Visit note: regional water-science centre that lends equipment to schools

They want a small tethered underwater vehicle that pupils build from a kit, program and then drive in pools, lakes and harbours. The centre runs the fleet itself and repairs it between bookings, with hex keys, spanners and a soldering iron. They will take 150 a year.

**Use**
- Works down to 25 m in fresh and sea water, IP68.
- Drives ahead at 0.4 m/s with 5 m of tether dragging broadside, turns on the spot, dives and rises, and pitches to look up or down.
- With the drives off it must come up by itself, in either water.
- Runs two hours on a charge; their lessons average 25 W. The supply is 11.1 V nominal, which their staff are cleared to handle.
- Charges without being opened.
- Live 720p picture ahead. The lessons are written for ROS, running on board.
- Can be stopped by hand on the vehicle and from shore.

**Fits**
- Their crates measure 550 x 380 x 170 mm inside, and the vehicle goes in with the tether attached. One pupil lifts it: 4.2 kg at most.
- The tether is 8 mm thick and carries Ethernet to their shore box.

**Handling**
- Pupils haul it in by the tether. Allow a 200 N jerk astern, sideways or upward; none of it may reach the electrical connection.
- They grab it anywhere. A 100 N push at the outermost edge must do no harm. A harder knock must leave the watertight body sound.
- Nobody reaching in from the side may touch a turning blade.

**Our side**
We are a small machining and printing shop. At this volume we pay for no moulds, and the pupils do the final assembly, so nothing may depend on a press or a skilled fitter at their end.

**Design reasoning**

## What the water and the pupils ask

- **Depth:** 25 m is 0.245 MPa. Over about 21,600 mm² inside a lid's seal, that is 5,300 N. Sea water adds 2.5%.
- **Speed:** the whole 332 x 143 mm front at 0.4 m/s drags 0.5 x 1000 x 0.0475 x 1.2 x 0.4² = 4.6 N. Five metres of tether broadside add 3.8 N. I need 8.4 N ahead.
- **Energy:** 25 W for 2 h is 50 Wh.
- **Hands:** 100 N on an outer rim, 200 N on the tether.

## Four thrusters round one box

Two upright thrusters at bow and stern give heave and pitch; two level ones at the sides give surge and yaw. Each sits in a duct, which keeps hands off the blades from the side, but for the leads' notch in the end ducts. The box is 194 x 162 mm, which makes 430 mm over the end ducts and 332 mm over the side ducts.

| Choice | Taken | Alternative | Why it loses |
|---|---|---|---|
| Body | box with a top lid | tube with end caps | two boards side by side (121 mm) need a tube of about 135 mm and slide out of it endways, where an upright thruster stands in the way |
| Thrusters | four | three, with one upright in the middle | an 82 mm duct leaves 40 mm of box on each side, too little for a 56 mm board, and there is no pitch |
| Motors | flooded | dry, with shaft seals | four rotating seals to wear and leak at 0.245 MPa |
| End arms | hollow | solid, 33 x 24 mm | breaks only at about 1,400 N, after the hull's inserts tear out |
| Tether | held beyond the stern duct | free from its plug | a slack tether can rise into the propeller |

## A box that the water holds shut

The hull's 16 mm wall carries three things side by side at the deck: M3 inserts 6 mm from the edge, a 4 mm seal groove, and a 2 mm land. The 3 mm cord in a 2.3 mm groove is squeezed by 23%. The wall also takes the 15 mm threads of the glands.

Depth presses the lid down, so its 18 screws mainly squeeze the seal and hold gas pressure. A relief valve opens at 0.03 MPa: 650 N, or 36 N a screw. The lid has ribs 8 mm wide and is about 5 mm thick at least over its hollows.

## Thrusters that run wet

| Per thruster | Needed | Given |
|---|---|---|
| Torque at 3,300 rpm | 0.06 N m (estimate) | 0.024 N m/A x 3 A = 0.07; 0.095 at the 4 A limit |
| Voltage for that speed | 3,300 / 400 = 8.3 V, plus the windings' drop | 11.1 V, falling to 9.6 V; whether the last 1.3 V covers the drop at 3 A is to be worked out from the motor's resistance |
| Sleeve flange | 9 N / 37 mm² = 0.24 MPa | water-lubricated plastic; it rubs at about 1 m/s, so its wear is to be tested |
| Arm of the motor cross | 2.25 N x 22.5 mm / 26.7 mm³ = 1.9 MPa | PET, 4 mm |

There is no reducer. The 64.5 mm propeller runs 1.75 mm clear of the duct, and I expect about 9 N from each before its guards. Blades are alike on both faces because they push both ways.

An open duct would let a pupil's finger reach the blades, 15 mm in. So rings with gaps of 5 mm stand in both ends. In front they are cut in one with the motor cross; a 10 mm slot passes the leads, which fill most of it. Behind they form a grille, flush with the duct's tail and held by two screws. The added bars face a jet of 1.8 m/s with 1,420 mm²: 0.5 x 1000 x 0.00142 x 1.2 x 1.8² = 2.8 N lost of each 9 N, which leaves about 12 N ahead.

## An arm that breaks before the hull does

A 100 N push on an end duct's rim acts about 102 mm from the arm's hollow. With 2.5 mm walls that gives about 15 MPa, more at the corners. Printed PETG at some 45 MPa then breaks near 300 N, while the inserts in duct and hull should hold over 500 N. The bracket is keyed to the hull and held by four M4 screws. They splay outward by 20°, so a straight driver passes the duct. Changing a bracket doesn't open the hull.

## Past the stern propeller

A nylon arm passes 8 mm below the stern duct and lets the tether go under the duct's aftmost edge. A rib in its jaw lies in the neck of a stiffener moulded on the tether. Between grip and plug the tether has 4 mm of slack, so the plug takes no pull as long as the jaw holds and the grip gives less than that, which is to be tested.

## Floating level

I reckon 3.79 litres displaced against 3.74 kg with all wiring: about 45 g spare. Sea water adds 3.79 x 25 = 95 g. Each keel holds a ballast bar of about 105 g and takes up to six trim plates of 22 g; two are fitted. The keels slide 10 mm either way to level the vehicle.

## Power and wiring

The 3S2P pack of 3 Ah cells holds 11.1 x 6 = 67 Wh. Four drives at 4 A and 1.8 A of logic stay under the 20 A fuse. The boards and speed controllers sit on one aluminium tray; with the plugs pulled it lifts straight past the motor leads. Bought parts include a Raspberry Pi 3 B+, a 720p camera, motors, controllers, and fittings rated to 50 m or more. The camera looks down 15°, under the bow duct.

## Pieces without moulds

| Piece | Material | Process | What it asks of the shape |
|---|---|---|---|
| Hull, lid | ABS | milled | rounded inner corners |
| Ducts | ABS | turned, then milled | round wall, simple notches |
| Motor crosses | PET | laser-cut | flat |
| Propellers, grilles, side mounts, tether clamp and cap, camera bracket | PA12 | sintered powder | free curves |
| End brackets | PETG | filament, on the flat top | layers along the arm |
| Keels | acetal | sawn, milled | bar section |
| Ballast | stainless 316 | sawn, tapped | bar section |
| Trim plates, lock plate, window frame | stainless 316 | laser-cut | one 1.9 mm sheet |
| Tray | aluminium 5052 | laser-cut | flat |
| Window | acrylic | milled | polished faces left alone |
| Battery pad | foam | laser-cut | flat |
| Control board | FR4 | etched, placed | four layers |

## Building and mending

Inserts come fitted, and every joint soldered. Pupils add the hull fittings, window, tether clamp and keels, then build each thruster and screw it on. The keyed plugs, soldered on in the shop, go in through the ports, and the glands on their leads are screwed in after them. Camera, battery and tray follow, then the lid. A vacuum test at the relief valve comes before the first dive.

A propeller comes off with two screws once its grille is off, but the stern thruster must first be unscrewed from the hull, because the tether arm lies under it. A motor is slower: the lid comes off, its plug is pulled and its gland unscrewed, and both come out with the leads.

## Against the brief

| Target | Verdict |
|---|---|
| Crate 550 x 380 x 170 mm | met for the vehicle with its stiffener, 474 x 332 x 143 mm; how the coiled tether packs round it is to be tested |
| 4.2 kg | met for the vehicle without its tether: rated 3.55 kg, 3.74 kg in my full sum; missed with it: 25 m of tether, neutral in water at 50 g/m, brings 3.74 + 1.25 = 4.99 kg, which is over: may a second pupil carry the coil? |
| 25 m, IP68 | to be tested; I estimate up to 18 MPa in the lid, against 21 allowed for a lasting load |
| Rises by itself, fresh and sea | to be tested; the 45 g is good to about 40 g, so each vehicle is trimmed |
| 0.4 m/s | to be tested: 12 N against 8.4 N |
| Turn, dive, pitch | to be tested; see below |
| 2 h at 25 W, 11.1 V | met with a new pack: 67 / 25 = 2.7 h on nominal capacity, enough until a quarter is gone, or somewhat less, as the drives stop at 9.6 V with some charge left; 2.6 Ah cells, with 58 Wh, would fall short once about 13% was gone; to be tested in cold water |
| Charging closed | socket and charger fitted; charging to be tested |
| 720p, ROS, Ethernet | camera, computer and tether socket fitted; software to be tested, and the picture too, since the bow duct and the screws of its grille only just clear the top of it |
| Stop on board and from shore | switch fitted, and an enable line that the computer sets on command from shore; its software and the firmware still to be written |
| 200 N on the tether | missed; one corner of the jaw may see 44 MPa against 48, too close for hauling, so it must be thickened there; by how much is to be worked out |
| 100 N push | to be tested, above all at the side mounts |
| Hard knock spares the body | to be tested at the ends; missed at the sides, as the side ducts have no such weak link; their mounts must break before the hull does, yet bear 100 N; their section is to be worked out |
| Blades guarded from the side | met at the side ducts, whose walls are closed; not shown at the end ducts, where the notch, 18 mm wide and 12 mm deep, by which the leads leave the wall has a gap of √(5² + 6.5²) = 8 mm under the guard ring, and more where the leads' slot cuts through that ring: it must be covered or narrowed; rings with gaps of 5 mm also guard the ducts' ends, where a pupil's finger could be cut; their loss of thrust is to be tested, and so, with a small finger, is the leads' slot |
| 150 a year, no moulds, hand tools | met for moulds; missed for tools by the camera's four cross-head screws, which must become hex-socket ones. The shop solders the twelve motor joints, at which pupils might get burnt, with the glands already on the leads; the plugs, √(12² + 5.5²) = 13.2 mm across, pass the 14.4 mm ports |

Two more points stay open. Righting moment is only 3.74 x 9.81 x 0.009 = 0.33 N m, so a turn at full thrust heels the vehicle by 20 to 25°. Firmware must hold turns to a third of thrust, for about 8°. The tether arm also crosses the stern duct's lower mouth; I estimate a tenth of that duct's thrust lost, and it may be more. Even 0.6 N x 0.174 m = 0.1 N m pitches a dive by about 18°, so the loss must be measured and the firmware must hold the bow duct back to match.

The model that follows lacks the side mounts' weak link, the thicker jaw, the guarded notch and the hex-socket camera screws. I won't release it without them, nor before the centre answers on the weight.

design.py (build123d, millimetres) builds the pieces and their assembly, and ends with product, the parts list, where each made piece names the folder of its shop programs. Its other words: bodies: what moves as one, the first standing still; joins: how the copies of a body hold; joints: a tree, each at 0 in the pose drawn; holds_by: the pair that keeps a setting, or hand, or load; cables: drawn only; order: each copy with the way it comes from, and how far; show: about six seconds of the product at work; in_place: wound, tied or threaded where it sits; yearly: how many are made in a year; spec: the ratings, loads, sizes and flows of such a product; drives: what moves each axis; balances: it walks, flies, swims or balances. Part 1 of 3:

FILE: design.py
"""Educational tethered underwater vehicle with four ducted thrusters. The bow points to -x, port is -y."""
import math

from build123d import *


# An octagon is (half length, half width, x + y along its corner facets).
# Hull
OUTLINE, CORNER_R = (97, 81, 146), 8
BOTTOM = (97, 52, 120)  # the sides and corners slope in to it
HALF_L, HALF_W = OUTLINE[:2]
KEEL_H, KNUCKLE, DECK = 25, 63, 117
WALL, ROOM_R, LEDGE = 16, 10, 76  # the upper room; the tray lies on its ledge
WELL_HALF_W, WELL_Z, TROUGH_W, FLOOR = 56, 49, 56.5, 37  # the lower room, and the trough whose sides locate the battery
RELIEF_L, RELIEF_Z = 92, 59  # between the tray's screws the ledge is cut away, so that its weight can lie in the ballast
NUT_ROOM, NUT_ROOM_Z = (24, 84), 45.5  # under the stern sockets' nuts the lower room is cut deeper, so that a ring spanner goes on
SEAT_L, SEAT_R, SEAT_Z = 70.4, 8, 35  # the battery's seat
BILGE_END, BILGE_W, BILGE_Z = 52, 16.5, 32  # the lowest place inside: it drains the seat, and holds the leak probe
CORD, GROOVE_IN, GROOVE_W, GROOVE_D, GROOVE_R = 3, 12, 4, 2.3, 12  # the seal is squeezed by 23%
GLAND_Z, LEAD_IN = 100, 0.8
LAMP_YZ, CHARGE_YZ, SOCKET_YZ, SWITCH_YZ, SENSOR_XY, VALVE_XY = (30, 56), (-30, 61), (27, 61), (38, 97), (66, -14), (66, 14)
PORT_PITCH, PORT_THREAD, PORT_TAP = 1.5, 15, 20  # M12 x 1.5 and M16 x 1.5 fittings with long threads
PORT_CORD, PORT_GROOVE, PORT_RIM, PORT_HEX_H = 1.5, 1.15, 3, 4  # a fitting's O-ring, and its hexagon: how far its flats stand out from the thread, and its height
BULKHEAD_THREAD, PORT_PLAY, POCKET_R, PORT_NUT_T = 20, 0.2, 5, 4  # a fitting that is twisted in use has a plain hole, its hexagon in a pocket, and a nut or a lock plate
PLAIN_PORT, PORT_NUT_FLATS = {12: 12.2, 16: 16.5}, {12: 15, 16: 19}
KNOB = (18, 5, 14)  # the main switch's bar knob
LOCK_W, LOCK_L, LOCK_PITCH, LOCK_NIP = 18, 38, 30, 0.1  # the main switch's lock plate, and how far the hexagon under it stands out of its pocket
TAP3, DRILL3, CORE3 = 7.5, 9, 2.5  # blind M3 holes: depth of thread and of hole, core diameter
INSERT3, SHORT_INSERT, INSERT4 = (4, 6, 8.5), (4, 5, 7), (5.6, 8, 10)  # heat-set inserts M3, M3 and M4: hole, length, depth of hole
CLEAR3, CLEAR4 = 3.4, 4.5
WASHER3, WASHER4 = (3.2, 7, 0.5), (4.3, 9, 0.8)  # ISO 7089: bore, outside, thickness

# Lid: heights from the deck
LID_FACETS = [(3, OUTLINE), (5, (95, 79, 143.2)), (17.8, (67.2, 33.2, 87.7)), (19, (66, 32, 86))]  # rim bevel, facets, shoulder
RIDGE = [(19, 60, 26, -8, -50), (20.5, 59, 24.5, -8, -48), (26, 55, 4, -9, -14)]  # height, stern, half width, where it starts to narrow, nose
RIDGE_TAPER = 0.4
SEAM_W, SEAM_D, SEAM_END, LONG_SEAM_Y, LONG_SEAM_END = 1.2, 0.5, 68, 30, 92  # one seam across, and one along each edge of the shoulder
SIDE_PITCH, END_PITCH, LID_EDGE, SPOT_D, SPOT_Z = 31, 33, 6, 7, 5
SPIGOT_H, SPIGOT_W, SPIGOT_PLAY = 2, 4, 0.2
BAYS = [(5, (72, 52, 106)), (9, (72, 44, 99)), (13, (65, 31, 85))]  # the ceiling steps up under the facets and leaves them about 5 thick at least
RIB_W, RIB_X, BAY_R = 8, 23, 8

# Thrusters: a duct's lip is at z = 0, and it runs to -z
END_X, END_TOP, SIDE_Y, SIDE_Z = 174, 121, 125, 70
DUCT_R, BORE_R, END_DUCT_L, SIDE_DUCT_L = 41, 34, 50, 70
LIP_R, TAIL_R, TAIL_CHAMFER = 3, 3, 1.5
NOTCH_W, NOTCH_D = 10.3, 5.5
LEAD_NOTCH_W, LEAD_NOTCH_D, LEAD_NOTCH_ANGLE = 18, 12, 135  # the motor's leads leave an end duct through its lip
CROSS_T, ARM_W, CROSS_HUB_R, CROSS_FILLET, CROSS_SCREW_R = 4, 10, 15, 4, (DUCT_R + BORE_R) / 2
END_INSERT_YZ, SIDE_INSERT_X, END_SINK, SIDE_SINK, TIP_ROOM = (7, 11), 26, 1, 0.1, 3.2  # each insert stops on a shoulder in the wall
# 2216 outrunner: its mounting face is at z = 0
MOTOR_R, MOTOR_BASE, MOTOR_PILOT, PILOT_H, TUBE_END, SHAFT_D = 14, 7, 8.4, 2, -26, 4
MOTOR_HOLES = [(8, 0), (0, 9.5), (-8, 0), (0, -9.5)]  # M3 on the standard 16 x 19 cross
STACK_R, STACK_Z, STACK_L, TEETH, MAGNETS = 11, -17, 14, 12, 14
BUSH_D, BUSH_L, BUSH_FLANGE, BUSH_FLANGE_T, END_PLAY = 5.5, 4, 8, 0.75, 0.1
BUSH_TIGHT, BUSH_PLAY, THRUST_WASHER_T = 0.06, 0.06, 0.5  # the press in the stator, and the play on the shaft once pressed in
ROTOR_END, ROTOR_PLATE, PROP_SCREW_X = -31, 4, 8
CLIP_Z, CLIP_T, CLIP_GROOVE = PILOT_H + BUSH_FLANGE_T + END_PLAY + THRUST_WASHER_T, 0.6, 3.2
BOOT_AT, BOOT_RISE, BOOT_L = (11, 0, -5), 30, 8  # the potted cable outlet, between two arms
PROP_R, PROP_PITCH, BLADES, BLADE_Z = 32.25, 40, 3, -25  # 1.75 clear of the duct
BLADE_SECTIONS = [(11, 17, 2.8), (18, 21, 2.4), (25, 26, 1.9), (30, 25, 1.6), (33, 19, 1.4)]  # radius, chord, thickness
CUP_R, CUP_PLAY, CUP_TOP, CAP_T, CONE_END = 16.2, 0.2, -17, 4, -42
GUARD_RINGS, GUARD_W, GUARD_SLOT = (28, 21), 2, (11, 10)  # rings in both ends of a duct leave gaps of 5, too narrow for a finger; the motor's leads pass through a slot in the front ones
GRILLE_T, GRILLE_ARM_W, GRILLE_ANGLE, GRILLE_POCKET = 4, 7, 45, (11, 2.5)  # the grille lies flush in the duct's tail, and its pocket clears the propeller's cone

# End bracket and side mount
BRACKET_TOP, FLANGE_T, FLANGE_W, FLANGE_H, BRACKET_CHAMFER = 113, 6, 54, 34, 3
BEAM_ROOT, BEAM_TIP, BEAM_H, BEAM_BLEND = 34, 26, 24, 3
HOLLOW_X, HOLLOW_WALL, HOLLOW_R, VENT_D = (109, 125), 2.5, 6, 2  # the beam is hollow from below, and breaks there; a vent in its seam lets the air out
SADDLE_X, SADDLE_W = 128, 36
FLANGE_SCREW_Y, FLANGE_SCREW_Z, SPLAY, SPLAY_SINK = 22, (104, 85), 20, 1.1  # the flange's screws splay outward, so that a straight driver passes the duct
KEY_W, KEY_H, KEY_SLOT_D, KEY_PLAY, DUCT_SCREW_SEAT, DUCT_SCREW_BORE = 6.6, 2, 2.5, 0.2, SADDLE_X, 6.4  # a key on the flange's back locates it in a slot of the hull
MOUNT_L, MOUNT_H, MOUNT_T, MOUNT_R, MOUNT_PLAY, MOUNT_SCREW_X, HEAD_POCKET = 98, 40, 8, 14, 0.2, 43, (6.5, 3.5)

# Camera, window, keels and tether clamp
WINDOW_Z, LENS_AT, LENS_L, CAMERA_TILT = 50, (-90, 0, 49), 20, 15  # the camera looks down, so that the bow duct stays out of its field
CAMERA_SIZE, CAMERA_HOLES, CAMERA_T, CAMERA_BOSS, CAMERA_PLATE = 32, 28, 1.6, 3, 3
WINDOW_D, WINDOW_T, WINDOW_RIM, WINDOW_BOSS, WINDOW_SEAT_D, LENS_BORE = 30, 5, 4, 22, 30.4, 18
WINDOW_RING, WINDOW_CORD, WINDOW_GROOVE_W, WINDOW_GROOVE_D = 21, 2, 2.7, 1.5
FRAME_SIZE, FRAME_R, FRAME_HOLES, FRAME_OPENING, SHEET_T = 38, 5, 28, 23, 1.9
FOOT_X, FOOT_Y, FOOT_L, FOOT_T = -54, 22, 15, 4
KEEL_L, KEEL_W, KEEL_X, KEEL_Y, KEEL_NOSE, KEEL_SCREW_X, KEEL_TRIM, KEEL_WEB, KEEL_SLOT, KEEL_HEAD_SLOT = 140, 15, -2, 44, 10, 36, 20, 8, 5, 9.5
PLATE_SIZE, PLATE_R, PLATE_SCREW_X, PLATE_Z, PLATES = (84, 18), 3, 37, 11, 2  # each keel takes from none to six trim plates of 22 g
BALLAST_H, BALLAST_T, BALLAST_X = 20, 8, -24  # the ballast lies forward on its keel, against the weight of the stern's fittings
TETHER_D, NOSE_D, NOSE_L, PLUG_D, PLUG_L, PLUG_ON = 8, 12, 7.5, 15, 29.5, 7  # the tether's connector, with an M12 x 1 coupling
TETHER_Z, TETHER_OUT, TETHER_BEND = 51, END_X + DUCT_R, 32  # the clamp lets the tether go under the duct's aftmost edge
SLACK_CORNERS = [(133.5, *SOCKET_YZ), (157, 28, TETHER_Z), (177.5, 0, TETHER_Z)]  # between plug and grip the tether is 4 longer than the straight way
STIFFENER = [(0, 18), (40, 11), (70, 9)]  # length from the clamp's mouth, diameter: pulled square with up to 200 N, the tether bends to R28 at the least
GRIP_L, COLLAR_L, NECK_L, NECK_D, GRIP_NIP, STIFFENER_DIP = 21, 4, 3, 13, 0.2, 30  # the stiffener's root; its free end lies to port and dips
CLAMP_FOOT_T, CLAMP_FOOT_R, CLAMP_FOOT = 7, 3, [(24, 28), (24, 41), (13, 50), (13, 78)]  # half width, height
CLAMP_SCREWS = [(7, 73), (18.5, 34)]  # y, z
CLAMP_ARM = [(HALF_L + CLAMP_FOOT_T, 26, 28, 67, 3), (133, 20, 29, 63, 6), (160, 20, 31, 63, 6), (178, 26, 33, 63, 6), (TETHER_OUT, 27, 38, 63, 6)]  # x, width, bottom, top, edge radius
CAP_Z, CAP_THICK, CAP_RUN_OUT, CAP_SCREW_XY, CAP_SINK, EAR_D, EAR_H, CHANNEL_W = 44, 8, 30, (205, 13.5), 2, 9, 14, 11

# Tray and what it carries
TRAY, TRAY_R, TRAY_NOTCH_X, TRAY_NOTCH_W, TRAY_NOTCH_R, TRAY_SCREW_XY = (76, 63.5, 121), 9, 48, 30, 4, (51, 60)
CORNER_NOTCH_W, CORNER_NOTCH_D, CORNER_NOTCH_R = 18, 17, 8  # under each gland, measured from the wall: the tray lifts straight past the motor leads
TRAY_WINDOW, TRAY_WINDOW_Y = (48, 34, 5), 37  # one under each board
STANDOFF_D, STANDOFF_H, BOARD_T, BOARD_HOLES = 4.2, 6, 1.6, (58, 49)  # the Raspberry Pi's hole pattern
BOARD_SIZE, CHARGER_STRIP, BOARD_R, BOARD_XY, COMPUTER_XY = (90, 56), 9, 3, (0, -33), (-12.5, 33)  # the charger lies on a further strip along the inner edge
ESC_SIZE, ESC_XY, ESC_SOCKET, ESC_TAIL, MOTOR_CONNECTOR = (17, 32, 5), (62.5, 27.5), 6.5, -13, (12, 5.5, 14)
TIE_X, TIE_W, TIE_T, TIE_SLOT = 55.5, 2.5, 1, (2, 4)
BATTERY, PAD_SIZE = (68, 55.5, 37.5), (50, 36, 5)
PROBE_X = 38
EDGING_T, EDGING_LIP = 0.8, 2.5
RJ45_AT, GPIO_Y, CSI_AT, POWER_PIN_PAIRS = (54.5, -17.75, 8.5), 24.5, (12.5, -16.5), 6  # from the middle of the computer's holes
PIN_PITCH, PIN_PAIRS = 2.54, 20
# Connectors, one kind for each job, so that no plug fits a socket that would harm it: length, width and height when mated; then x and y from the middle of the board's holes, and turn
CONNECTORS = {
    "Battery connector": ((15.6, 8.2, 24), {"J1": (28, 6, 90)}),
    "Switch connector": ((5.9, 4.5, 8), {"J2": (30, -16.5, 90)}),
    "Controller connector": ((11.8, 8.5, 16), {"J3": (39, 11.5, 90), "J4": (-39, 11.5, 90), "J5": (-39, -11.5, 270), "J6": (39, -11.5, 270)}),
    "Charge connector": ((9.65, 4.4, 17), {"J7": (38.5, 23, 0)}),
    "Probe connector": ((4.5, 3.5, 6), {"J8": (39, -22.5, 0)}),
    "Lamp connector": ((7.4, 5.75, 10), {"J9": (-20, 23, 0), "J10": (-10.5, 23, 0)}),
    "Computer connector": ((14.9, 5.75, 10), {"J11": (2.5, 23, 0)}),
    "Sensor connector": ((8.25, 4.25, 7.3), {"J12": (17, 23, 180)}),
    "Thermistor connector": ((4, 2.9, 6.3), {"J13": (39, 31.5, 0)}),
}
HEAVY_PINS = {"Battery connector": (2, 7.2, 4.5), "Controller connector": (3, 3.96, 1.7)}  # XT60 and JST VH: count, pitch, hole
FUSE_XY, FUSE_PINS = (18, 2.5), (3.4, 9.92, 1.78)  # holder for a mini blade fuse
LEAD_ARCH, LEAD_BEND = [(65, 49, GLAND_Z), (17, 55, 120)], 11  # the slack of a motor lead, between its gland and its plug
LEAD_D, LAY, LEAD_BORE = 3, 40, 6.8

TRAY_TOP, BOARD_Z = LEDGE + SHEET_T, LEDGE + STANDOFF_H
BOTH = (1, -1)
QUARTERS = [(1, 1), (-1, 1), (-1, -1), (1, -1)]
LID_SCREWS = [(k * SIDE_PITCH, s * (HALF_W - LID_EDGE)) for s in BOTH for k in range(-2, 3)]
LID_SCREWS += [(s * min(HALF_L - LID_EDGE, round(OUTLINE[2] - LID_EDGE * math.sqrt(2) - abs(y))), y) for s in BOTH for y in (END_PITCH * (k - 1.5) for k in range(4))]
TRAY_SCREWS = [(a * TRAY_SCREW_XY[0], b * TRAY_SCREW_XY[1]) for a, b in QUARTERS]
KEEL_SCREWS = [(KEEL_X + a * KEEL_SCREW_X, b * KEEL_Y) for a, b in QUARTERS]
FOOT_SCREWS = [(FOOT_X, s * FOOT_Y) for s in BOTH]
STANDOFFS = [(x + a * BOARD_HOLES[0] / 2, y + b * BOARD_HOLES[1] / 2) for x, y in (BOARD_XY, COMPUTER_XY) for a, b in QUARTERS]
TIE_SLOTS = [(a * TIE_X, b * ESC_XY[1] + s * (ESC_SIZE[0] + TIE_T) / 2) for a, b in QUARTERS for s in BOTH]
WELL = (HALF_L - WALL, WELL_HALF_W, OUTLINE[2] - WALL * math.sqrt(2))
BEAM_Z, FLANGE_Z = BRACKET_TOP - BEAM_H / 2, BRACKET_TOP - FLANGE_H / 2
ENDS = [Rot(0, 0, 0), Rot(0, 0, 180)]
UP, DOWN = (Align.CENTER, Align.CENTER, Align.MIN), (Align.CENTER, Align.CENTER, Align.MAX)


def facing(at, out):
    """A place on a face: its z points out of the face, its x is level."""
    return Location(Plane(at, x_dir=(-out[1], out[0], 0) if out[0] or out[1] else (1, 0, 0), z_dir=out))


def bow(y, z, out=0):
    return facing((-HALF_L - out, y, z), (-1, 0, 0))


def stern(y, z, out=0):
    return facing((HALF_L + out, y, z), (1, 0, 0))


def below(x, y, z):
    return facing((x, y, z), (0, 0, -1))


def sides(x, out=0):
    return [facing((a * x, b * (HALF_W + out), SIDE_Z), (0, b, 0)) for a, b in QUARTERS]


def frame_screws(out=0):
    return [bow(a * FRAME_HOLES / 2, WINDOW_Z + b * FRAME_HOLES / 2, out) for a, b in QUARTERS]


def clamp_screws(out=0):
    return [stern(s * y, z, out) for y, z in CLAMP_SCREWS for s in BOTH]


def cap_screws(z):
    return [below(CAP_SCREW_XY[0], s * CAP_SCREW_XY[1], z) for s in BOTH]


def lock_screws(out=0):
    return [stern(SWITCH_YZ[0], SWITCH_YZ[1] + s * LOCK_PITCH / 2, out) for s in BOTH]


def wing_x(y):
    """The front of the stern bracket's flange, square to its screws."""
    return HALF_L + FLANGE_T + (FLANGE_W / 2 - y) * math.tan(math.radians(SPLAY))


def flange_screws(out=0):
    """Where the stern bracket's screws bear on its flange."""
    c, s = math.cos(math.radians(SPLAY)), math.sin(math.radians(SPLAY))
    return [facing((wing_x(FLANGE_SCREW_Y), side * FLANGE_SCREW_Y, z), (c, side * s, 0)) * Pos(0, 0, out) for side in BOTH for z in FLANGE_SCREW_Z]


def port_pocket(d):
    """Its long sides keep a fitting's hexagon from turning: length and width."""
    flats = d + 2 * PORT_RIM
    return round(flats / math.cos(math.radians(30)) + 1), flats + PORT_PLAY


FACET_X, FACET_Y = (OUTLINE[2] + HALF_L - HALF_W) / 2, (OUTLINE[2] - HALF_L + HALF_W) / 2
GLANDS = [facing((a * FACET_X, b * FACET_Y, GLAND_Z), (a, b, 0)) for a, b in QUARTERS]
LAMPS = [bow(s * LAMP_YZ[0], LAMP_YZ[1]) for s in BOTH]
SWITCH_PORT, SENSOR_PORT = stern(*SWITCH_YZ, LOCK_NIP - PORT_HEX_H) * Rot(0, 0, 90), below(*SENSOR_XY, KEEL_H)
M12_PORTS = [*LAMPS, SENSOR_PORT]
TETHER_PORT, CHARGE_PORT, VALVE_PORT = stern(*SOCKET_YZ, -PORT_HEX_H), stern(*CHARGE_YZ, -PORT_HEX_H), below(*VALVE_XY, KEEL_H + PORT_HEX_H)
STERN_PORTS = [(16, TETHER_PORT), (12, CHARGE_PORT), (12, SWITCH_PORT)]
PORT_DEPTH, GRIP = WALL + 4, Pos(TETHER_OUT, 0, TETHER_Z)
CORNER_NOTCHES = [Pos(a * FACET_X, b * FACET_Y) * Rot(0, 0, math.degrees(math.atan2(b, a))) * Pos(-WALL - CORNER_NOTCH_D, 0) for a, b in QUARTERS]
KEEL_HOLES = [facing((BALLAST_X + s * PLATE_SCREW_X, KEEL_W / 2, PLATE_Z), (0, 1, 0)) for s in BOTH]
END_NOTCHES = [end * Pos(TRAY_NOTCH_X, 0) for end in ENDS]
FLANGE_GRIP = (wing_x(FLANGE_SCREW_Y) - HALF_L) / math.cos(math.radians(SPLAY))
BRACKET_INSERTS = [end * place for end in ENDS for place in flange_screws(-FLANGE_GRIP - SPLAY_SINK)]
BRACKET_HOLES, BRACKET_HOLE = [place * Pos(0, 0, 2 * SPLAY_SINK) for place in BRACKET_INSERTS], 2 * SPLAY_SINK + INSERT4[1] + 1
CAMERA = facing(LENS_AT, (-1, 0, -math.tan(math.radians(CAMERA_TILT)))) * Pos(0, 0, -LENS_L)


def octagon(size, inset=0):
    """The corners of an octagon, anticlockwise."""
    x, y, s = size[0] - inset, size[1] - inset, size[2] - inset * math.sqrt(2)
    return [(x, s - x), (s - y, y), (y - s, y), (-x, s - x), (-x, x - s), (y - s, -y), (s - y, -y), (x, x - s)]


def mirrored(half):
    return half + [(x, -y) for x, y in reversed(half)]


def ridge(stern_x, half_w, waist_x, nose_x):
    return mirrored([(stern_x, half_w), (waist_x, half_w), (nose_x, half_w - RIDGE_TAPER * (waist_x - nose_x))])


def rounded(corners, radius):
    with BuildSketch(mode=Mode.PRIVATE) as sketch:
        Polygon(*corners, align=None)
        fillet(sketch.vertices(), radius)
    return sketch.sketch


def lid_profile():
    """The lid's top along its seam, from one side to the other: (y, z)."""
    (z0, low), (z1, high) = LID_FACETS[1:3]
    start = z0 + (z1 - z0) * (low[1] - SEAM_END) / (low[1] - high[1])
    half = [(SEAM_END, start), *[(size[1], z) for z, size in LID_FACETS[2:]], *[(half_w, z) for z, _, half_w, _, _ in RIDGE]]
    return half + [(-y, z) for y, z in reversed(half)]


def long_profile():
    """The lid's top along a lengthwise seam, from stern to bow: (x, z). It runs down a corner facet, then down the end facet."""
    (z0, low), (z1, high) = LID_FACETS[1:3]
    corner = lambda size: size[2] - LONG_SEAM_Y
    hip = (corner(low) - low[0]) / (corner(low) - low[0] + high[0] - corner(high))
    start = (low[0] - LONG_SEAM_END) / (low[0] - high[0])
    half = [*[(low[0] + t * (high[0] - low[0]), z0 + t * (z1 - z0)) for t in (start, hip)], *[(corner(size), z) for z, size in LID_FACETS[2:]]]
    return half + [(-x, z) for x, z in reversed(half)]


def lid_bays(size):
    """The six bays between the ribs under the lid, inside one step of its ceiling."""
    x, y, s = size
    near, far, low = RIB_X - RIB_W / 2, RIB_X + RIB_W / 2, RIB_W / 2
    middle = [(-near, low), (near, low), (near, y), (-near, y)]
    corner = [(far, low), (x, low), (x, s - x), (s - y, y), (far, y)]
    return [[(b * u, b * v) for u, v in middle] for b in BOTH] + [[(a * u, b * v) for u, v in corner][:: a * b] for a, b in QUARTERS]


# ---------------------------------------------------------------- made pieces


def make_hull():
    with BuildPart() as hull:
        for z, size in ((KEEL_H, BOTTOM), (KNUCKLE, OUTLINE)):
            with BuildSketch(Plane.XY.offset(z)):
                Polygon(*octagon(size), align=None)
        loft(ruled=True)
        with BuildSketch(Plane.XY.offset(KNUCKLE)):
            Polygon(*octagon(OUTLINE), align=None)
        extrude(amount=DECK - KNUCKLE)
        extrude(rounded(octagon(OUTLINE), CORNER_R), amount=DECK, mode=Mode.INTERSECT)
        # rooms
        extrude(Pos(0, 0, LEDGE) * rounded(octagon(OUTLINE, WALL), ROOM_R), amount=DECK - LEDGE, mode=Mode.SUBTRACT)
        extrude(Pos(0, 0, WELL_Z) * rounded(octagon(WELL), ROOM_R), amount=LEDGE - WELL_Z, mode=Mode.SUBTRACT)
        with BuildSketch(Plane.XY.offset(RELIEF_Z)):
            RectangleRounded(RELIEF_L, 2 * (HALF_W - WALL), ROOM_R)
        extrude(amount=LEDGE - RELIEF_Z, mode=Mode.SUBTRACT)
        with BuildSketch(Plane.XY.offset(FLOOR)):
            RectangleRounded(2 * WELL[0], TROUGH_W, ROOM_R)
        extrude(amount=WELL_Z - FLOOR, mode=Mode.SUBTRACT)
        with BuildSketch(Plane.XY.offset(NUT_ROOM_Z)), Locations((WELL[0] - NUT_ROOM[0] / 2, 0)):
            RectangleRounded(*NUT_ROOM, ROOM_R)
        extrude(amount=WELL_Z - NUT_ROOM_Z, mode=Mode.SUBTRACT)
        with BuildSketch(Plane.XY.offset(SEAT_Z)):
            RectangleRounded(SEAT_L, TROUGH_W, SEAT_R)
        extrude(amount=FLOOR - SEAT_Z, mode=Mode.SUBTRACT)
        with BuildSketch(Plane.XY.offset(BILGE_Z)), Locations(((BILGE_END - SEAT_L / 2) / 2, 0)):
            SlotOverall(BILGE_END + SEAT_L / 2, BILGE_W)
        extrude(amount=FLOOR - BILGE_Z, mode=Mode.SUBTRACT)
        # seal groove and lid inserts
        outer, inner = (rounded(octagon(OUTLINE, GROOVE_IN - s * GROOVE_W / 2), GROOVE_R + s * GROOVE_W / 2) for s in BOTH)
        extrude(Pos(0, 0, DECK) * (outer - inner), amount=-GROOVE_D, mode=Mode.SUBTRACT)
        with Locations(*[(x, y, DECK) for x, y in LID_SCREWS]):
            Hole(INSERT3[0] / 2, INSERT3[2])
        # window seat
        with Locations(bow(0, WINDOW_Z)):
            CounterBoreHole(LENS_BORE / 2, WINDOW_SEAT_D / 2, WINDOW_RIM, PORT_DEPTH)
        with BuildSketch(Plane(bow(0, WINDOW_Z, -WINDOW_RIM))):
            Circle(WINDOW_RING / 2 + WINDOW_GROOVE_W)
            Circle(WINDOW_RING / 2, mode=Mode.SUBTRACT)
        extrude(amount=-WINDOW_GROOVE_D, mode=Mode.SUBTRACT)
        # threaded ports
        for d, ports in ((12, M12_PORTS), (16, GLANDS)):
            with Locations(*ports):
                CounterBoreHole((d - PORT_PITCH) / 2, d / 2, PORT_TAP, PORT_DEPTH + 4)
        # plain ports, each with a pocket for its fitting's hexagon
        for d, place in [*STERN_PORTS, (12, VALVE_PORT)]:
            with BuildSketch(Plane(place)):
                RectangleRounded(*port_pocket(d), POCKET_R)
            extrude(amount=PORT_HEX_H, mode=Mode.SUBTRACT)
            with Locations(place):
                Hole(PLAIN_PORT[d] / 2, WALL)
        # seats of the end brackets
        with BuildSketch(*[Plane(end(0, FLANGE_Z)) for end in (bow, stern)]):
            SlotOverall(FLANGE_H + 2 * KEY_PLAY, KEY_W + 2 * KEY_PLAY, rotation=90)
        extrude(amount=-KEY_SLOT_D, mode=Mode.SUBTRACT)
        with Locations(*BRACKET_HOLES):
            Hole(INSERT4[0] / 2, BRACKET_HOLE)
        # blind holes: none reaches through the wall
        with Locations(*frame_screws(), *lock_screws(), *[(x, y, LEDGE) for x, y in TRAY_SCREWS], *[(x, y, FLOOR) for x, y in FOOT_SCREWS]):
            Cylinder(1.5, TAP3, align=DOWN, mode=Mode.SUBTRACT)
            Cylinder(CORE3 / 2, DRILL3, align=DOWN, mode=Mode.SUBTRACT)
        with Locations(*sides(MOUNT_SCREW_X), *clamp_screws(), *[below(x, y, KEEL_H) for x, y in KEEL_SCREWS]):
            Hole(INSERT4[0] / 2, INSERT4[2])
        with Locations(*sides(SIDE_INSERT_X)):  # room for the heads of the side ducts' screws
            Hole(HEAD_POCKET[0] / 2, HEAD_POCKET[1])
    return hull.part


def make_lid():
    with BuildPart() as lid:
        with BuildSketch():
            Polygon(*octagon(OUTLINE), align=None)
        extrude(amount=LID_FACETS[0][0])
        for z, size in LID_FACETS:
            with BuildSketch(Plane.XY.offset(z)):
                Polygon(*octagon(size), align=None)
        loft(ruled=True)
        for z, *plan in RIDGE:
            with BuildSketch(Plane.XY.offset(z)):
                Polygon(*ridge(*plan), align=None)
        loft(ruled=True)
        extrude(rounded(octagon(OUTLINE), CORNER_R), amount=RIDGE[-1][0], mode=Mode.INTERSECT)
        with BuildSketch(Plane.YZ):
            Polygon(*[(y, z - SEAM_D) for y, z in lid_profile()], (-SEAM_END, 30), (SEAM_END, 30), align=None)
        extrude(amount=SEAM_W / 2, both=True, mode=Mode.SUBTRACT)
        for s in BOTH:
            with BuildSketch(Plane.XZ.offset(s * LONG_SEAM_Y)):
                Polygon(*[(x, z - SEAM_D) for x, z in long_profile()], (-LONG_SEAM_END, 30), (LONG_SEAM_END, 30), align=None)
            extrude(amount=SEAM_W / 2, both=True, mode=Mode.SUBTRACT)
        # spigot and ribbed underside
        outer, inner = rounded(octagon(OUTLINE, WALL + SPIGOT_PLAY), ROOM_R), rounded(octagon(OUTLINE, WALL + SPIGOT_W), BAY_R)
        extrude(outer - inner, amount=-SPIGOT_H)
        chamfer(lid.faces().sort_by(Axis.Z)[0].outer_wire().edges(), LEAD_IN)
        for z, size in BAYS:
            for bay in lid_bays(size):
                extrude(rounded(bay, BAY_R), amount=z, mode=Mode.SUBTRACT)
        with Locations(*[(x, y, SPOT_Z) for x, y in LID_SCREWS]):
            Cylinder(SPOT_D / 2, 10, align=UP, mode=Mode.SUBTRACT)
            Hole(CLEAR3 / 2, SPOT_Z)
    return lid.part


# Where the inserts that carry a duct sit; the hull lies toward -x of an end duct and of a side duct alike
END_INSERTS = [facing((END_SINK - DUCT_R, a * END_INSERT_YZ[0], FLANGE_Z - END_TOP + b * END_INSERT_YZ[1]), (-1, 0, 0)) for a, b in QUARTERS]
SIDE_INSERTS = [facing((SIDE_SINK - DUCT_R, 0, -SIDE_DUCT_L / 2 + s * SIDE_INSERT_X), (-1, 0, 0)) for s in BOTH]
END_ARMS, SIDE_ARMS = 0, 45


def guard_rings():
    with BuildSketch(mode=Mode.PRIVATE) as rings:
        for r in GUARD_RINGS:
            Circle(r + GUARD_W / 2)
            Circle(r - GUARD_W / 2, mode=Mode.SUBTRACT)
    return rings.sketch


def grille_seat(length):
    """The tail of a duct, turned to the grille's arms; z points out of it."""
    return below(0, 0, -length) * Rot(0, 0, GRILLE_ANGLE)


def duct(length, arms, inserts):
    with BuildPart() as tube:
        with BuildSketch(Plane.XZ) as wall:
            with Locations((BORE_R, -length)):
                Rectangle(DUCT_R - BORE_R, length, align=Align.MIN)
            fillet(wall.vertices().group_by(Axis.Y)[-1], LIP_R)
            fillet(wall.vertices().group_by(Axis.Y)[0].sort_by(Axis.X)[-1], TAIL_R)
            chamfer(wall.vertices().group_by(Axis.Y)[0].sort_by(Axis.X)[0], TAIL_CHAMFER)
        revolve(axis=Axis.Z)
        # a notch for each arm of the cross, which bears on an insert in its floor
        with PolarLocations(CROSS_SCREW_R, 4, arms):
            Box(12, NOTCH_W, NOTCH_D, align=DOWN, mode=Mode.SUBTRACT)
            Hole(SHORT_INSERT[0] / 2, NOTCH_D + SHORT_INSERT[2])
        # at the tail a notch for each arm of the grille, two of them with an insert
        with Locations(grille_seat(length)), PolarLocations(CROSS_SCREW_R, 4):
            Box(12, GRILLE_ARM_W + 0.3, GRILLE_T, align=DOWN, mode=Mode.SUBTRACT)
        with Locations(grille_seat(length)), PolarLocations(CROSS_SCREW_R, 2):
            Hole(SHORT_INSERT[0] / 2, GRILLE_T + SHORT_INSERT[2])
        with Locations(*[place * Pos(0, 0, END_SINK) for place in inserts]):
            CounterBoreHole(TIP_ROOM / 2, SHORT_INSERT[0] / 2, END_SINK + SHORT_INSERT[1], 10)
    return tube.part


def make_end_duct():
    with BuildPart() as tube:
        add(duct(END_DUCT_L, END_ARMS, END_INSERTS))
        with PolarLocations(CROSS_SCREW_R, 1, LEAD_NOTCH_ANGLE):
            Box(12, LEAD_NOTCH_W, LEAD_NOTCH_D, align=DOWN, mode=Mode.SUBTRACT)
    return tube.part


def make_side_duct():
    return duct(SIDE_DUCT_L, SIDE_ARMS, SIDE_INSERTS)


def make_motor_cross():
    with BuildPart() as cross:
        with BuildSketch() as plan:
            Rectangle(3 * DUCT_R, ARM_W)
            Rectangle(ARM_W, 3 * DUCT_R)
            Circle(CROSS_HUB_R)
            fillet([v for v in plan.vertices() if math.hypot(v.X, v.Y) < CROSS_HUB_R + 1], CROSS_FILLET)
            Circle(DUCT_R, mode=Mode.INTERSECT)
            add(guard_rings())
            with PolarLocations(sum(GUARD_RINGS) / 2, 1, 45):  # the leads' slot
                Rectangle(*GUARD_SLOT, mode=Mode.SUBTRACT)
            Circle(MOTOR_PILOT / 2 + 0.15, mode=Mode.SUBTRACT)
            with Locations(*MOTOR_HOLES):
                Circle(CLEAR3 / 2, mode=Mode.SUBTRACT)
            with PolarLocations(CROSS_SCREW_R, 4):
                Circle(CLEAR3 / 2, mode=Mode.SUBTRACT)
        extrude(amount=CROSS_T)
    return cross.part


def propeller(hand):
    """Its cup slips over the rotor. The blades are alike on both faces, to push either way."""
    with BuildPart() as blade:
        for r, chord, thick in BLADE_SECTIONS:
            with BuildSketch(Plane.YZ.offset(r)):
                with Locations((0, BLADE_Z)):
                    SlotOverall(chord, thick, rotation=hand * math.degrees(math.atan(PROP_PITCH / (2 * math.pi * r))))
        loft()
        Cylinder(PROP_R, -2 * CONE_END, rotation=(0, 0, 180), mode=Mode.INTERSECT)
    with BuildPart() as prop:
        with BuildSketch(Plane.XZ) as hub:
            Polygon((0, CUP_TOP), (0, CONE_END), (CUP_R - 10, CONE_END), (CUP_R, ROTOR_END - CAP_T), (CUP_R, CUP_TOP), align=None)
            fillet([v for v in hub.vertices() if v.X > 0 and v.Y < ROTOR_END], 7)
        revolve(axis=Axis.Z)
        with PolarLocations(0, BLADES, 60):
            add(blade.part)
        with Locations((0, 0, CUP_TOP)):
            CounterSinkHole(MOTOR_R + CUP_PLAY, MOTOR_R + CUP_PLAY + 0.6, CUP_TOP - ROTOR_END, 90)
        with Locations((0, 0, ROTOR_END)):
            Hole(SHAFT_D / 2 + 0.2, 4.5)
        with Locations(*[below(s * PROP_SCREW_X, 0, CONE_END) for s in BOTH]):
            CounterBoreHole(CLEAR3 / 2, 3.1, ROTOR_END - CAP_T - CONE_END, ROTOR_END - CONE_END)
    return prop.part


def make_right_propeller():
    return propeller(1)


def make_left_propeller():
    with BuildPart() as prop:
        add(propeller(1))
        mirror(about=Plane.XZ, mode=Mode.REPLACE)
    return prop.part


def make_grille():
    """Keeps fingers out of a duct's tail. Its outer face is at z = 0"""
    with BuildPart() as grille:
        with BuildSketch():
            Rectangle(3 * DUCT_R, GRILLE_ARM_W)
            Rectangle(GRILLE_ARM_W, 3 * DUCT_R)
            Circle(CROSS_HUB_R)
            Circle(DUCT_R, mode=Mode.INTERSECT)
            add(guard_rings())
            with PolarLocations(CROSS_SCREW_R, 2):
                Circle(CLEAR3 / 2, mode=Mode.SUBTRACT)
        extrude(amount=-GRILLE_T)
        with Locations((0, 0, -GRILLE_T)):
            Cylinder(*GRILLE_POCKET, align=UP, mode=Mode.SUBTRACT)
    return grille.part


def make_end_bracket():
    """Keyed and screwed to the hull. A knock on the duct's rim breaks the hollow beam at about 300 N; the inserts in duct and hull hold over 500. Drawn as it stands at the stern."""
    root, under = wing_x(BEAM_ROOT / 2), BRACKET_TOP - BEAM_H
    flank = lambda x: (BEAM_ROOT + (BEAM_TIP - BEAM_ROOT) * (x - root) / (SADDLE_X - root)) / 2
    with BuildPart() as bracket:
        with BuildSketch(Plane.XY.offset(BRACKET_TOP)):
            Polygon(*mirrored([(root, BEAM_ROOT / 2), (wing_x(FLANGE_W / 2), FLANGE_W / 2), (HALF_L, FLANGE_W / 2)]), align=None)
        extrude(amount=-FLANGE_H)
        with Locations((SADDLE_X + 6, 0, BRACKET_TOP)):
            Box(12, SADDLE_W, FLANGE_H, align=DOWN)
        chamfer([e for e in bracket.edges().filter_by(Axis.X) if e.center().Z < BEAM_Z], BRACKET_CHAMFER)
        with BuildSketch(Plane.XY.offset(under)) as beam:
            Polygon(*mirrored([(SADDLE_X, BEAM_TIP / 2), (root, BEAM_ROOT / 2)]), align=None)
            with Locations((SADDLE_X + 1, 0)):
                Rectangle(2, SADDLE_W)
            fillet([v for v in beam.vertices() if abs(v.Y) < flank(SADDLE_X - 1)], BEAM_BLEND)
        extrude(amount=BEAM_H)
        extrude(Pos(0, 0, under) * rounded(mirrored([(x, flank(x) - HOLLOW_WALL) for x in HOLLOW_X[::-1]]), HOLLOW_R), amount=BEAM_H - HOLLOW_WALL, mode=Mode.SUBTRACT)
        with Locations((HOLLOW_X[1] - VENT_D, 0, BRACKET_TOP)):
            Hole(VENT_D / 2, 2 * HOLLOW_WALL)
        with Locations((END_X, 0, BRACKET_TOP)):
            Cylinder(DUCT_R, FLANGE_H, align=DOWN, mode=Mode.SUBTRACT)
        with Locations(((HALF_L + KEY_H + SADDLE_X) / 2, 0, BRACKET_TOP)):  # the seam along its top
            Box(SADDLE_X - HALF_L - KEY_H, SEAM_W, SEAM_D, align=DOWN, mode=Mode.SUBTRACT)
        with BuildSketch(Plane(stern(0, FLANGE_Z))):
            Polygon(*octagon((KEY_W / 2, FLANGE_H / 2, FLANGE_H / 2 + 1)), align=None)
        extrude(amount=-KEY_H)
        chamfer(bracket.faces().sort_by(Axis.X)[0].edges().filter_by(Axis.Z), 0.5)
        with Locations(*[stern(a * END_INSERT_YZ[0], FLANGE_Z + b * END_INSERT_YZ[1]) * Rot(180, 0, 0) for a, b in QUARTERS]):
            CounterBoreHole(CLEAR3 / 2, DUCT_SCREW_BORE / 2, DUCT_SCREW_SEAT - HALF_L, END_X - HALF_L)
        with Locations(*flange_screws()):
            Hole(CLEAR4 / 2, FLANGE_GRIP + 1)
    return bracket.part


def make_side_mount():
    """A cradle whose back lies on the hull at z = 0 and follows its slope below the knuckle"""
    knuckle, slope = KNUCKLE - SIDE_Z - MOUNT_PLAY, (HALF_W - BOTTOM[1]) / (KNUCKLE - KEEL_H)
    with BuildPart() as mount:
        with BuildSketch(Plane.YZ):
            Polygon((MOUNT_H / 2, 0), (MOUNT_H / 2, MOUNT_T), (-MOUNT_H / 2, MOUNT_T), (-MOUNT_H / 2, -slope * (MOUNT_H / 2 + knuckle)), (knuckle, 0), align=None)
        extrude(amount=MOUNT_L / 2, both=True)
        with BuildSketch():
            RectangleRounded(MOUNT_L, MOUNT_H, MOUNT_R)
        extrude(amount=MOUNT_H, both=True, mode=Mode.INTERSECT)
        with Locations((0, 0, SIDE_Y - HALF_W)):
            Cylinder(DUCT_R, SIDE_DUCT_L + 0.6, rotation=(0, 90, 90), mode=Mode.SUBTRACT)
        with GridLocations(2 * SIDE_INSERT_X, 0, 2, 1):
            Hole(CLEAR3 / 2)
        with GridLocations(2 * MOUNT_SCREW_X, 0, 2, 1):
            Hole(CLEAR4 / 2)
    return mount.part


def make_window():
    """Its rim is milled to size, so that the seal's squeeze doesn't depend on the sheet's thickness"""
    with BuildPart() as window:
        Cylinder(WINDOW_D / 2, WINDOW_RIM, align=UP)
        Cylinder(WINDOW_BOSS / 2, WINDOW_T, align=UP)
    return window.part


def make_window_frame():
    with BuildPart() as frame:
        with BuildSketch():
            RectangleRounded(FRAME_SIZE, FRAME_SIZE, FRAME_R)
            Circle(FRAME_OPENING / 2, mode=Mode.SUBTRACT)
            with GridLocations(FRAME_HOLES, FRAME_HOLES, 2, 2):
                Circle(CLEAR3 / 2, mode=Mode.SUBTRACT)
        extrude(amount=SHEET_T)
    return frame.part


def make_keel():
    """A skid that carries the ballast. Its slots let it slide fore and aft to trim the vehicle"""
    nose = KEEL_H * math.tan(math.radians(KEEL_NOSE))
    with BuildPart() as keel:
        with BuildSketch(Plane.XZ):
            Polygon((nose - KEEL_L / 2, 0), (KEEL_L / 2 - nose, 0), (KEEL_L / 2, KEEL_H), (-KEEL_L / 2, KEEL_H), align=None)
        extrude(amount=KEEL_W / 2, both=True)
        for width, depth in ((KEEL_SLOT, KEEL_H), (KEEL_HEAD_SLOT, KEEL_H - KEEL_WEB)):
            with BuildSketch():
                with GridLocations(2 * KEEL_SCREW_X, 0, 2, 1):
                    SlotCenterToCenter(KEEL_TRIM, width)
            extrude(amount=depth, mode=Mode.SUBTRACT)
        with Locations(*KEEL_HOLES):
            Hole(CLEAR4 / 2, KEEL_W)
    return keel.part


def make_ballast():
    """It lies against a keel's inner side, and is the nut for the screws of the trim plates"""
    with BuildPart() as ballast:
        Box(PLATE_SIZE[0], BALLAST_H, BALLAST_T, align=DOWN)
        with GridLocations(2 * PLATE_SCREW_X, 0, 2, 1):
            Hole(2)
    return ballast.part


def make_trim_plate():
    """Plates are added or taken off, with the hull shut, until the vehicle floats with 40 to 70 g to spare"""
    with BuildPart() as plate:
        with BuildSketch():
            RectangleRounded(*PLATE_SIZE, PLATE_R)
            with GridLocations(2 * PLATE_SCREW_X, 0, 2, 1):
                Circle(CLEAR4 / 2, mode=Mode.SUBTRACT)
        extrude(amount=SHEET_T)
    return plate.part


def make_lock_plate():
    """Presses the main switch's hexagon into its pocket and onto its seal. Its keyhole passes over the knob"""
    with BuildPart() as plate:
        with BuildSketch():
            RectangleRounded(LOCK_L, LOCK_W, 3)
            Circle(PLAIN_PORT[12] / 2 + PORT_PLAY, mode=Mode.SUBTRACT)
            RectangleRounded(KNOB[0] + 1, KNOB[1] + 1, 1.5, mode=Mode.SUBTRACT)
            with GridLocations(LOCK_PITCH, 0, 2, 1):
                Circle(CLEAR3 / 2, mode=Mode.SUBTRACT)
        extrude(amount=SHEET_T)
    return plate.part


def stiffener_root(nip=0):
    """Half its outline along the tether, back from the clamp's mouth: seat, neck and collar."""
    seat, neck, collar = (STIFFENER[0][1] - nip) / 2, (NECK_D - nip) / 2, COLLAR_L - GRIP_L
    return [(0, seat), (collar + NECK_L, seat), (collar + NECK_L, neck), (collar, neck), (collar, seat), (-GRIP_L, seat)]


def make_tether_clamp():
    """An arm that carries the tether past the stern duct and takes its pull: a rib in its jaw lies in the stiffener's neck. Drawn as it stands at the stern"""
    half, start, bottom = stiffener_root(GRIP_NIP), TETHER_OUT - GRIP_L, CLAMP_ARM[0][2]
    with BuildPart() as clamp:
        extrude(Plane.YZ.offset(HALF_L) * rounded(CLAMP_FOOT + [(-y, z) for y, z in reversed(CLAMP_FOOT)], CLAMP_FOOT_R), amount=CLAMP_FOOT_T)
        for x, width, low, high, radius in CLAMP_ARM:
            with BuildSketch(Plane.YZ.offset(x)), Locations((0, (low + high) / 2)):
                RectangleRounded(width, high - low, radius)
        loft(ruled=True)
        with BuildSketch(Plane.XY.offset(CAP_Z)), Locations((CAP_SCREW_XY[0], 0)):
            SlotCenterToCenter(2 * CAP_SCREW_XY[1], EAR_D, rotation=90)
        extrude(amount=EAR_H)
        with BuildSketch(Plane.XZ) as room:  # for the cap; it runs out gently into the arm
            Polygon((start - CAP_RUN_OUT, bottom), (TETHER_OUT, bottom), (TETHER_OUT, CAP_Z), (start - 3, CAP_Z), align=None)
            fillet(room.vertices().group_by(Axis.Y)[-1].sort_by(Axis.X)[0], CAP_THICK)
        extrude(amount=CAP_SCREW_XY[1] + EAR_D, both=True, mode=Mode.SUBTRACT)
        # jaw, open below
        with BuildSketch(Plane(GRIP)):
            Polygon(*half, (-GRIP_L, 0), (0, 0), align=None)
        revolve(axis=Axis(GRIP.position, (1, 0, 0)), mode=Mode.SUBTRACT)
        with BuildSketch(Plane(GRIP)):
            Polygon(*mirrored(half), align=None)
        extrude(amount=bottom - TETHER_Z, mode=Mode.SUBTRACT)
        # the slack comes in from starboard through a channel
        with BuildSketch(Plane.YZ.offset(start)), Locations((0, bottom)):
            SlotCenterToCenter(2 * (TETHER_Z - bottom), CHANNEL_W, rotation=90)
        revolve(axis=Axis((start, TETHER_BEND, 0), (0, 0, -1)), revolution_arc=90, mode=Mode.SUBTRACT)
        with Locations(*cap_screws(CAP_Z)):
            Hole(INSERT3[0] / 2, INSERT3[2])
        with Locations(*clamp_screws(CLAMP_FOOT_T)):
            Hole(CLEAR4 / 2, CLAMP_FOOT_T)
    return clamp.part


def make_clamp_cap():
    """Shuts the jaw from below. Drawn as it stands at the stern"""
    with BuildPart() as cap:
        with BuildSketch(Plane.XY.offset(CAP_Z)):
            with Locations((TETHER_OUT - GRIP_L / 2, 0)):
                RectangleRounded(GRIP_L, CLAMP_ARM[-1][1], 2)
            with Locations((CAP_SCREW_XY[0], 0)):
                SlotCenterToCenter(2 * CAP_SCREW_XY[1], EAR_D, rotation=90)
        extrude(amount=-CAP_THICK)
        chamfer(cap.faces().sort_by(Axis.Z)[0].edges(), 0.5)
        with Locations(GRIP):
            Cylinder((STIFFENER[0][1] - GRIP_NIP) / 2, 3 * GRIP_L, rotation=(0, 90, 0), mode=Mode.SUBTRACT)
        with Locations(*cap_screws(CAP_Z - CAP_THICK)):
            CounterBoreHole(CLEAR3 / 2, 3.1, CAP_SINK, CAP_THICK)
    return cap.part


def make_camera_bracket():
    """Its plate leans forward. Drawn as it stands on the hull's floor"""
    plate = CAMERA * Pos(0, 0, -CAMERA_T - CAMERA_BOSS)
    rib_top, rib_foot = ((plate * Pos(0, y, -1)).position for y in (8, -CAMERA_SIZE / 2))
    with BuildPart() as bracket:
        with Locations((FOOT_X, 0, FLOOR)):
            Box(FOOT_L, 2 * FOOT_Y + 10, FOOT_T, align=UP)
        fillet(bracket.edges().filter_by(Axis.Z), 3)
        with Locations(plate * Pos(0, -2, 0)):
            Box(CAMERA_SIZE + 2, CAMERA_SIZE + 6, CAMERA_PLATE, align=DOWN)
        with BuildSketch(Plane.XZ):
            Polygon((rib_foot.X, rib_foot.Z), (FOOT_X + FOOT_L / 2 - 1, FLOOR + FOOT_T - 1), (rib_top.X, rib_top.Z), align=None)
        extrude(amount=1.5, both=True)
        with Locations(CAMERA * Pos(0, 0, -CAMERA_T)), GridLocations(CAMERA_HOLES, CAMERA_HOLES, 2, 2):
            Cylinder(2.7, CAMERA_BOSS, align=DOWN)
            Hole(0.85, CAMERA_BOSS + CAMERA_PLATE)
        split(bisect_by=Plane.XY.offset(FLOOR))
        with Locations(*[(x, y, FLOOR + FOOT_T) for x, y in FOOT_SCREWS]):
            Hole(CLEAR3 / 2, FOOT_T)
    return bracket.part


def make_tray():
    """Carries the boards and spreads the speed controllers' heat. Cables rise through its end notches, and its corner notches pass the motor leads"""
    with BuildPart() as tray:
        with BuildSketch() as plan:
            add(rounded(octagon(TRAY), TRAY_R))
            for places, width, radius in ((END_NOTCHES, TRAY_NOTCH_W, TRAY_NOTCH_R), (CORNER_NOTCHES, CORNER_NOTCH_W, CORNER_NOTCH_R)):
                with Locations(*places):
                    RectangleRounded(TRAY[0], width, radius, align=(Align.MIN, Align.CENTER), mode=Mode.SUBTRACT)
            fillet([v for v in plan.vertices() if abs(v.X) > TRAY[0] - 1 and abs(v.Y) < TRAY_NOTCH_W], 3)
            for place in CORNER_NOTCHES:
                fillet(plan.vertices().sort_by_distance((place * Pos(CORNER_NOTCH_D, CORNER_NOTCH_W / 2)).position)[:1]
                       + plan.vertices().sort_by_distance((place * Pos(CORNER_NOTCH_D, -CORNER_NOTCH_W / 2)).position)[:1], 2)
            with Locations((BOARD_XY[0], -TRAY_WINDOW_Y), (COMPUTER_XY[0], TRAY_WINDOW_Y)):
                RectangleRounded(*TRAY_WINDOW, mode=Mode.SUBTRACT)
            with Locations(*TRAY_SCREWS):
                Circle(CLEAR3 / 2, mode=Mode.SUBTRACT)
            with Locations(*STANDOFFS):
                Circle(STANDOFF_D / 2, mode=Mode.SUBTRACT)
            with Locations(*TIE_SLOTS):
                SlotOverall(TIE_SLOT[1] + 1, TIE_SLOT[0], mode=Mode.SUBTRACT)
        extrude(amount=SHEET_T)
    return tray.part


def make_battery_pad():
    """Squeezed by 30% between tray and battery"""
    with BuildPart() as pad:
        with BuildSketch():
            RectangleRounded(*PAD_SIZE[:2], 4)
        extrude(amount=PAD_SIZE[2])
    return pad.part


def make_control_board():
    with BuildPart() as board:
        with BuildSketch():
            with Locations((0, CHARGER_STRIP / 2)):
                RectangleRounded(BOARD_SIZE[0], BOARD_SIZE[1] + CHARGER_STRIP, BOARD_R)
            with GridLocations(*BOARD_HOLES, 2, 2):
                Circle(1.35, mode=Mode.SUBTRACT)
            for kind, (pins, pitch, d) in HEAVY_PINS.items():
                with Locations(*[Location((x, y), turn) for x, y, turn in CONNECTORS[kind][1].values()]), GridLocations(pitch, 0, pins, 1):
                    Circle(d / 2, mode=Mode.SUBTRACT)
            with Locations(FUSE_XY), GridLocations(*FUSE_PINS[:2], 2, 2):
                Circle(FUSE_PINS[2] / 2, mode=Mode.SUBTRACT)
        extrude(amount=BOARD_T)
    return board.part


# ---------------------------------------------------------------- bought pieces

BOOT = Rot(0, 0, 45) * Pos(*BOOT_AT) * Rot(0, 90 - BOOT_RISE, 0)

def make_motor_stator():
    with BuildPart() as stator:
        Cylinder(MOTOR_R, MOTOR_BASE, align=DOWN)
        with Locations(BOOT * Pos(0, 0, 1.5)):
            Cylinder(3.4, BOOT_L - 1.5, align=UP)
        Cylinder(CROSS_HUB_R + 2, CROSS_T, align=UP, mode=Mode.SUBTRACT)
        with Locations((0, 0, -MOTOR_BASE)):
            Cylinder(MOTOR_R + 0.5, 3, align=DOWN, mode=Mode.SUBTRACT)
        with Locations((0, 0, PILOT_H)):
            Cylinder(MOTOR_PILOT / 2, PILOT_H - TUBE_END, align=DOWN)
        with BuildSketch(Plane.XY.offset(STACK_Z)):  # laminations
            Circle(STACK_R)
            Circle(STACK_R - 1, mode=Mode.SUBTRACT)
            with PolarLocations(STACK_R, TEETH, 180 / TEETH):
                Rectangle(3, 1.4, mode=Mode.SUBTRACT)
            with PolarLocations(7.8, TEETH):
                Rectangle(5, 1.6)
            Circle(5.8)
            Circle(MOTOR_PILOT / 2, mode=Mode.SUBTRACT)
        extrude(amount=STACK_L / 2, both=True)
        with Locations((0, 0, STACK_Z)), PolarLocations(8, TEETH):  # coated windings
            Box(3.2, 3, STACK_L + 2.4)
        with Locations((0, 0, PILOT_H)):
            Hole(BUSH_D / 2, PILOT_H - TUBE_END)
        with Locations(*MOTOR_HOLES):
            Hole(1.5, MOTOR_BASE - 1)
    return stator.part


def make_motor_rotor():
    plate, mouth = ROTOR_END + ROTOR_PLATE, -MOTOR_BASE - 1
    with BuildPart() as rotor:
        with Locations((0, 0, ROTOR_END)):
            Cylinder(MOTOR_R, mouth - ROTOR_END, align=UP)
        chamfer(rotor.faces().sort_by(Axis.Z)[0].edges(), 0.6)
        with Locations((0, 0, plate)):
            Cylinder(MOTOR_R - 1.2, mouth - plate, align=UP, mode=Mode.SUBTRACT)
            Cylinder(BUSH_FLANGE / 2, TUBE_END - BUSH_FLANGE_T - END_PLAY - plate, align=UP)
        with Locations((0, 0, STACK_Z)), PolarLocations(MOTOR_R - 1.8, MAGNETS):
            Box(1.6, 4, STACK_L)
        with Locations((0, 0, ROTOR_END - 4)):
            Cylinder(SHAFT_D / 2, CLIP_Z + 2 - ROTOR_END + 4, align=UP)
        ends = rotor.faces().sort_by(Axis.Z)
        chamfer(ends[0].edges() + ends[-1].edges(), 0.3)
        with BuildSketch(Plane.XY.offset(CLIP_Z)):
            Circle(SHAFT_D)
            Circle(CLIP_GROOVE / 2, mode=Mode.SUBTRACT)
        extrude(amount=CLIP_T + 0.05, mode=Mode.SUBTRACT)
        with Locations(*[below(s * PROP_SCREW_X, 0, ROTOR_END) for s in BOTH]):
            Hole(1.5, ROTOR_PLATE)
    return rotor.part


def make_sleeve_bearing():
    """Drawn as sold: pressing closes its bore by about BUSH_TIGHT. The rotor's hub and the thrust washer trap the two flanges."""
    with BuildPart() as bush:
        Cylinder(BUSH_FLANGE / 2, BUSH_FLANGE_T, align=UP)
        Cylinder((BUSH_D + BUSH_TIGHT) / 2, BUSH_L - BUSH_FLANGE_T, align=DOWN)
        chamfer(bush.faces().sort_by(Axis.Z)[0].edges(), 0.3)
        Hole((SHAFT_D + BUSH_PLAY + BUSH_TIGHT) / 2)
    return bush.part


def make_shaft_clip():
    with BuildPart() as clip:
        with BuildSketch():
            Circle(3.5)
            Circle(CLIP_GROOVE / 2, mode=Mode.SUBTRACT)
            Polygon((0, -1.35), (1, -1.35), (4, -1.1), (4, 1.1), (1, 1.35), (0, 1.35), align=None, mode=Mode.SUBTRACT)
        extrude(amount=CLIP_T)
    return clip.part


def make_lid_seal():
    with BuildPart() as seal:
        path = rounded(octagon(OUTLINE, GROOVE_IN), GROOVE_R).face().outer_wire()
        with BuildSketch(Plane(path @ 0, z_dir=path % 0)):
            Circle(CORD / 2)
        sweep(path=path)
    return seal.part


def make_o_ring(bore, cord):
    with BuildPart() as ring:
        Torus((bore + cord) / 2, cord / 2)
    return ring.part


def fitting(d, height=PORT_HEX_H, body=0, thread=PORT_THREAD):
    """What the through-wall fittings share: a thread, a hexagon with a groove for its O-ring, and a body inside."""
    with BuildPart() as base:
        with BuildSketch():
            RegularPolygon(d / 2 + PORT_RIM, 6, major_radius=False)
        extrude(amount=height)
        Cylinder(d / 2 + 2, PORT_GROOVE, align=UP, mode=Mode.SUBTRACT)
        with Locations((0, 0, PORT_GROOVE)):
            Cylinder(d / 2, thread + PORT_GROOVE, align=DOWN)
        chamfer(base.faces().sort_by(Axis.Z)[0].edges(), 0.8)
        if body:
            Cylinder(d / 2 - 1.25, body, align=DOWN)
    return base.part


def make_gland():
    with BuildPart() as gland:
        add(fitting(16))
        with Locations((0, 0, 4)):  # its dome nut
            Cylinder(9, GLAND_L - 4, align=UP)
        fillet(gland.faces().sort_by(Axis.Z)[-1].edges(), 3)
        with BuildSketch(Plane.XY.offset(6)):
            RegularPolygon(9.5, 6, major_radius=False)
        extrude(amount=GLAND_L - 11)
        Hole(LEAD_BORE / 2)
    return gland.part


GLAND_L, SWITCH_BODY, SOCKET_BODY, LAMP_BODY, SENSOR_BODY, CAP_H = 22, 12, 22, 17, 17, 14
SWITCH_COLLAR, SPINDLE_D, SPINDLE_L = 8, 4, 10


def make_main_switch():
    """A pilot switch: it carries only the gate current of the board's transistors. Its shank is plain, and its hexagon clocks it in the hull's pocket."""
    with BuildPart() as switch:
        add(fitting(12, thread=SWITCH_BODY))
        Cylinder(6, SWITCH_COLLAR, align=UP)
        with Locations((0, 0, SWITCH_COLLAR)):
            Hole(SPINDLE_D / 2 + 0.03, SPINDLE_L + 0.5)
    return switch.part


def make_switch_knob():
    """It is turned, so water pressure can't work it; upright is on."""
    with BuildPart() as knob:
        with Locations((0, 0, SWITCH_COLLAR + 0.1)):
            Box(*KNOB, align=UP)
            fillet(knob.edges().filter_by(Axis.Z) + knob.faces().sort_by(Axis.Z)[-1].edges(), 1.5)
            Cylinder(6, 3, align=UP)
            Cylinder(SPINDLE_D / 2, SPINDLE_L, align=DOWN)
    return knob.part


def make_charging_socket():
    with BuildPart() as socket:
        add(fitting(12, body=SOCKET_BODY, thread=BULKHEAD_THREAD))
        with Locations((0, 0, PORT_HEX_H)):  # its screwed sealing cap
            Cylinder(8, CAP_H, align=UP)
        fillet(socket.faces().sort_by(Axis.Z)[-1].edges(), 1.5)
    return socket.part


def make_relief_valve():
    """It opens outward by itself if a cell gives off gas. Its fluted head comes off only for the vacuum test."""
    with BuildPart() as valve:
        add(fitting(12, thread=BULKHEAD_THREAD))
        with Locations((0, 0, PORT_HEX_H)):
            Cylinder(8, CAP_H, align=UP)
        chamfer(valve.faces().sort_by(Axis.Z)[-1].edges(), 0.6)
        with Locations((0, 0, PORT_HEX_H)), PolarLocations(8.4, 10):
            Cylinder(1.2, CAP_H, align=UP, mode=Mode.SUBTRACT)
        with Locations((0, 0, PORT_HEX_H + CAP_H), below(0, 0, -BULKHEAD_THREAD)):  # outlet and inlet
            Hole(3, 5)
    return valve.part


def make_tether_socket():
    """Its lead comes with the network plug on, which passes through port and nut."""
    with BuildPart() as socket:
        add(fitting(16, thread=BULKHEAD_THREAD))
        with Locations((0, 0, PORT_HEX_H)):
            Cylinder(NOSE_D / 2, NOSE_L, align=UP)
        chamfer(socket.faces().sort_by(Axis.Z)[-1].edges(), 0.6)
    return socket.part


def make_tether_plug():
    with BuildPart() as plug:
        Cylinder(PLUG_D / 2, 11, align=UP)
        with PolarLocations(PLUG_D / 2 + 0.5, 12):
            Cylinder(1, 11, align=UP, mode=Mode.SUBTRACT)
        Cylinder(PLUG_D / 2 - 1, PLUG_L - 7, align=UP)
        with Locations((0, 0, PLUG_L)):
            Cone(PLUG_D / 2 - 1, TETHER_D / 2, 7, align=DOWN)
        Cylinder(NOSE_D / 2, PLUG_ON, align=UP, mode=Mode.SUBTRACT)
    return plug.part


def stiffener_axis():
    """From the clamp's mouth, as the tether draws it aside: a bend, then straight."""
    bend = Edge.make_circle(TETHER_BEND, Plane((0, -TETHER_BEND, 0), x_dir=(0, 1, 0), z_dir=(0, 0, -1)), 0, math.degrees(STIFFENER[1][0] / TETHER_BEND))
    return [bend, Edge.make_line(bend @ 1, bend @ 1 + (bend % 1) * (STIFFENER[2][0] - STIFFENER[1][0]))]
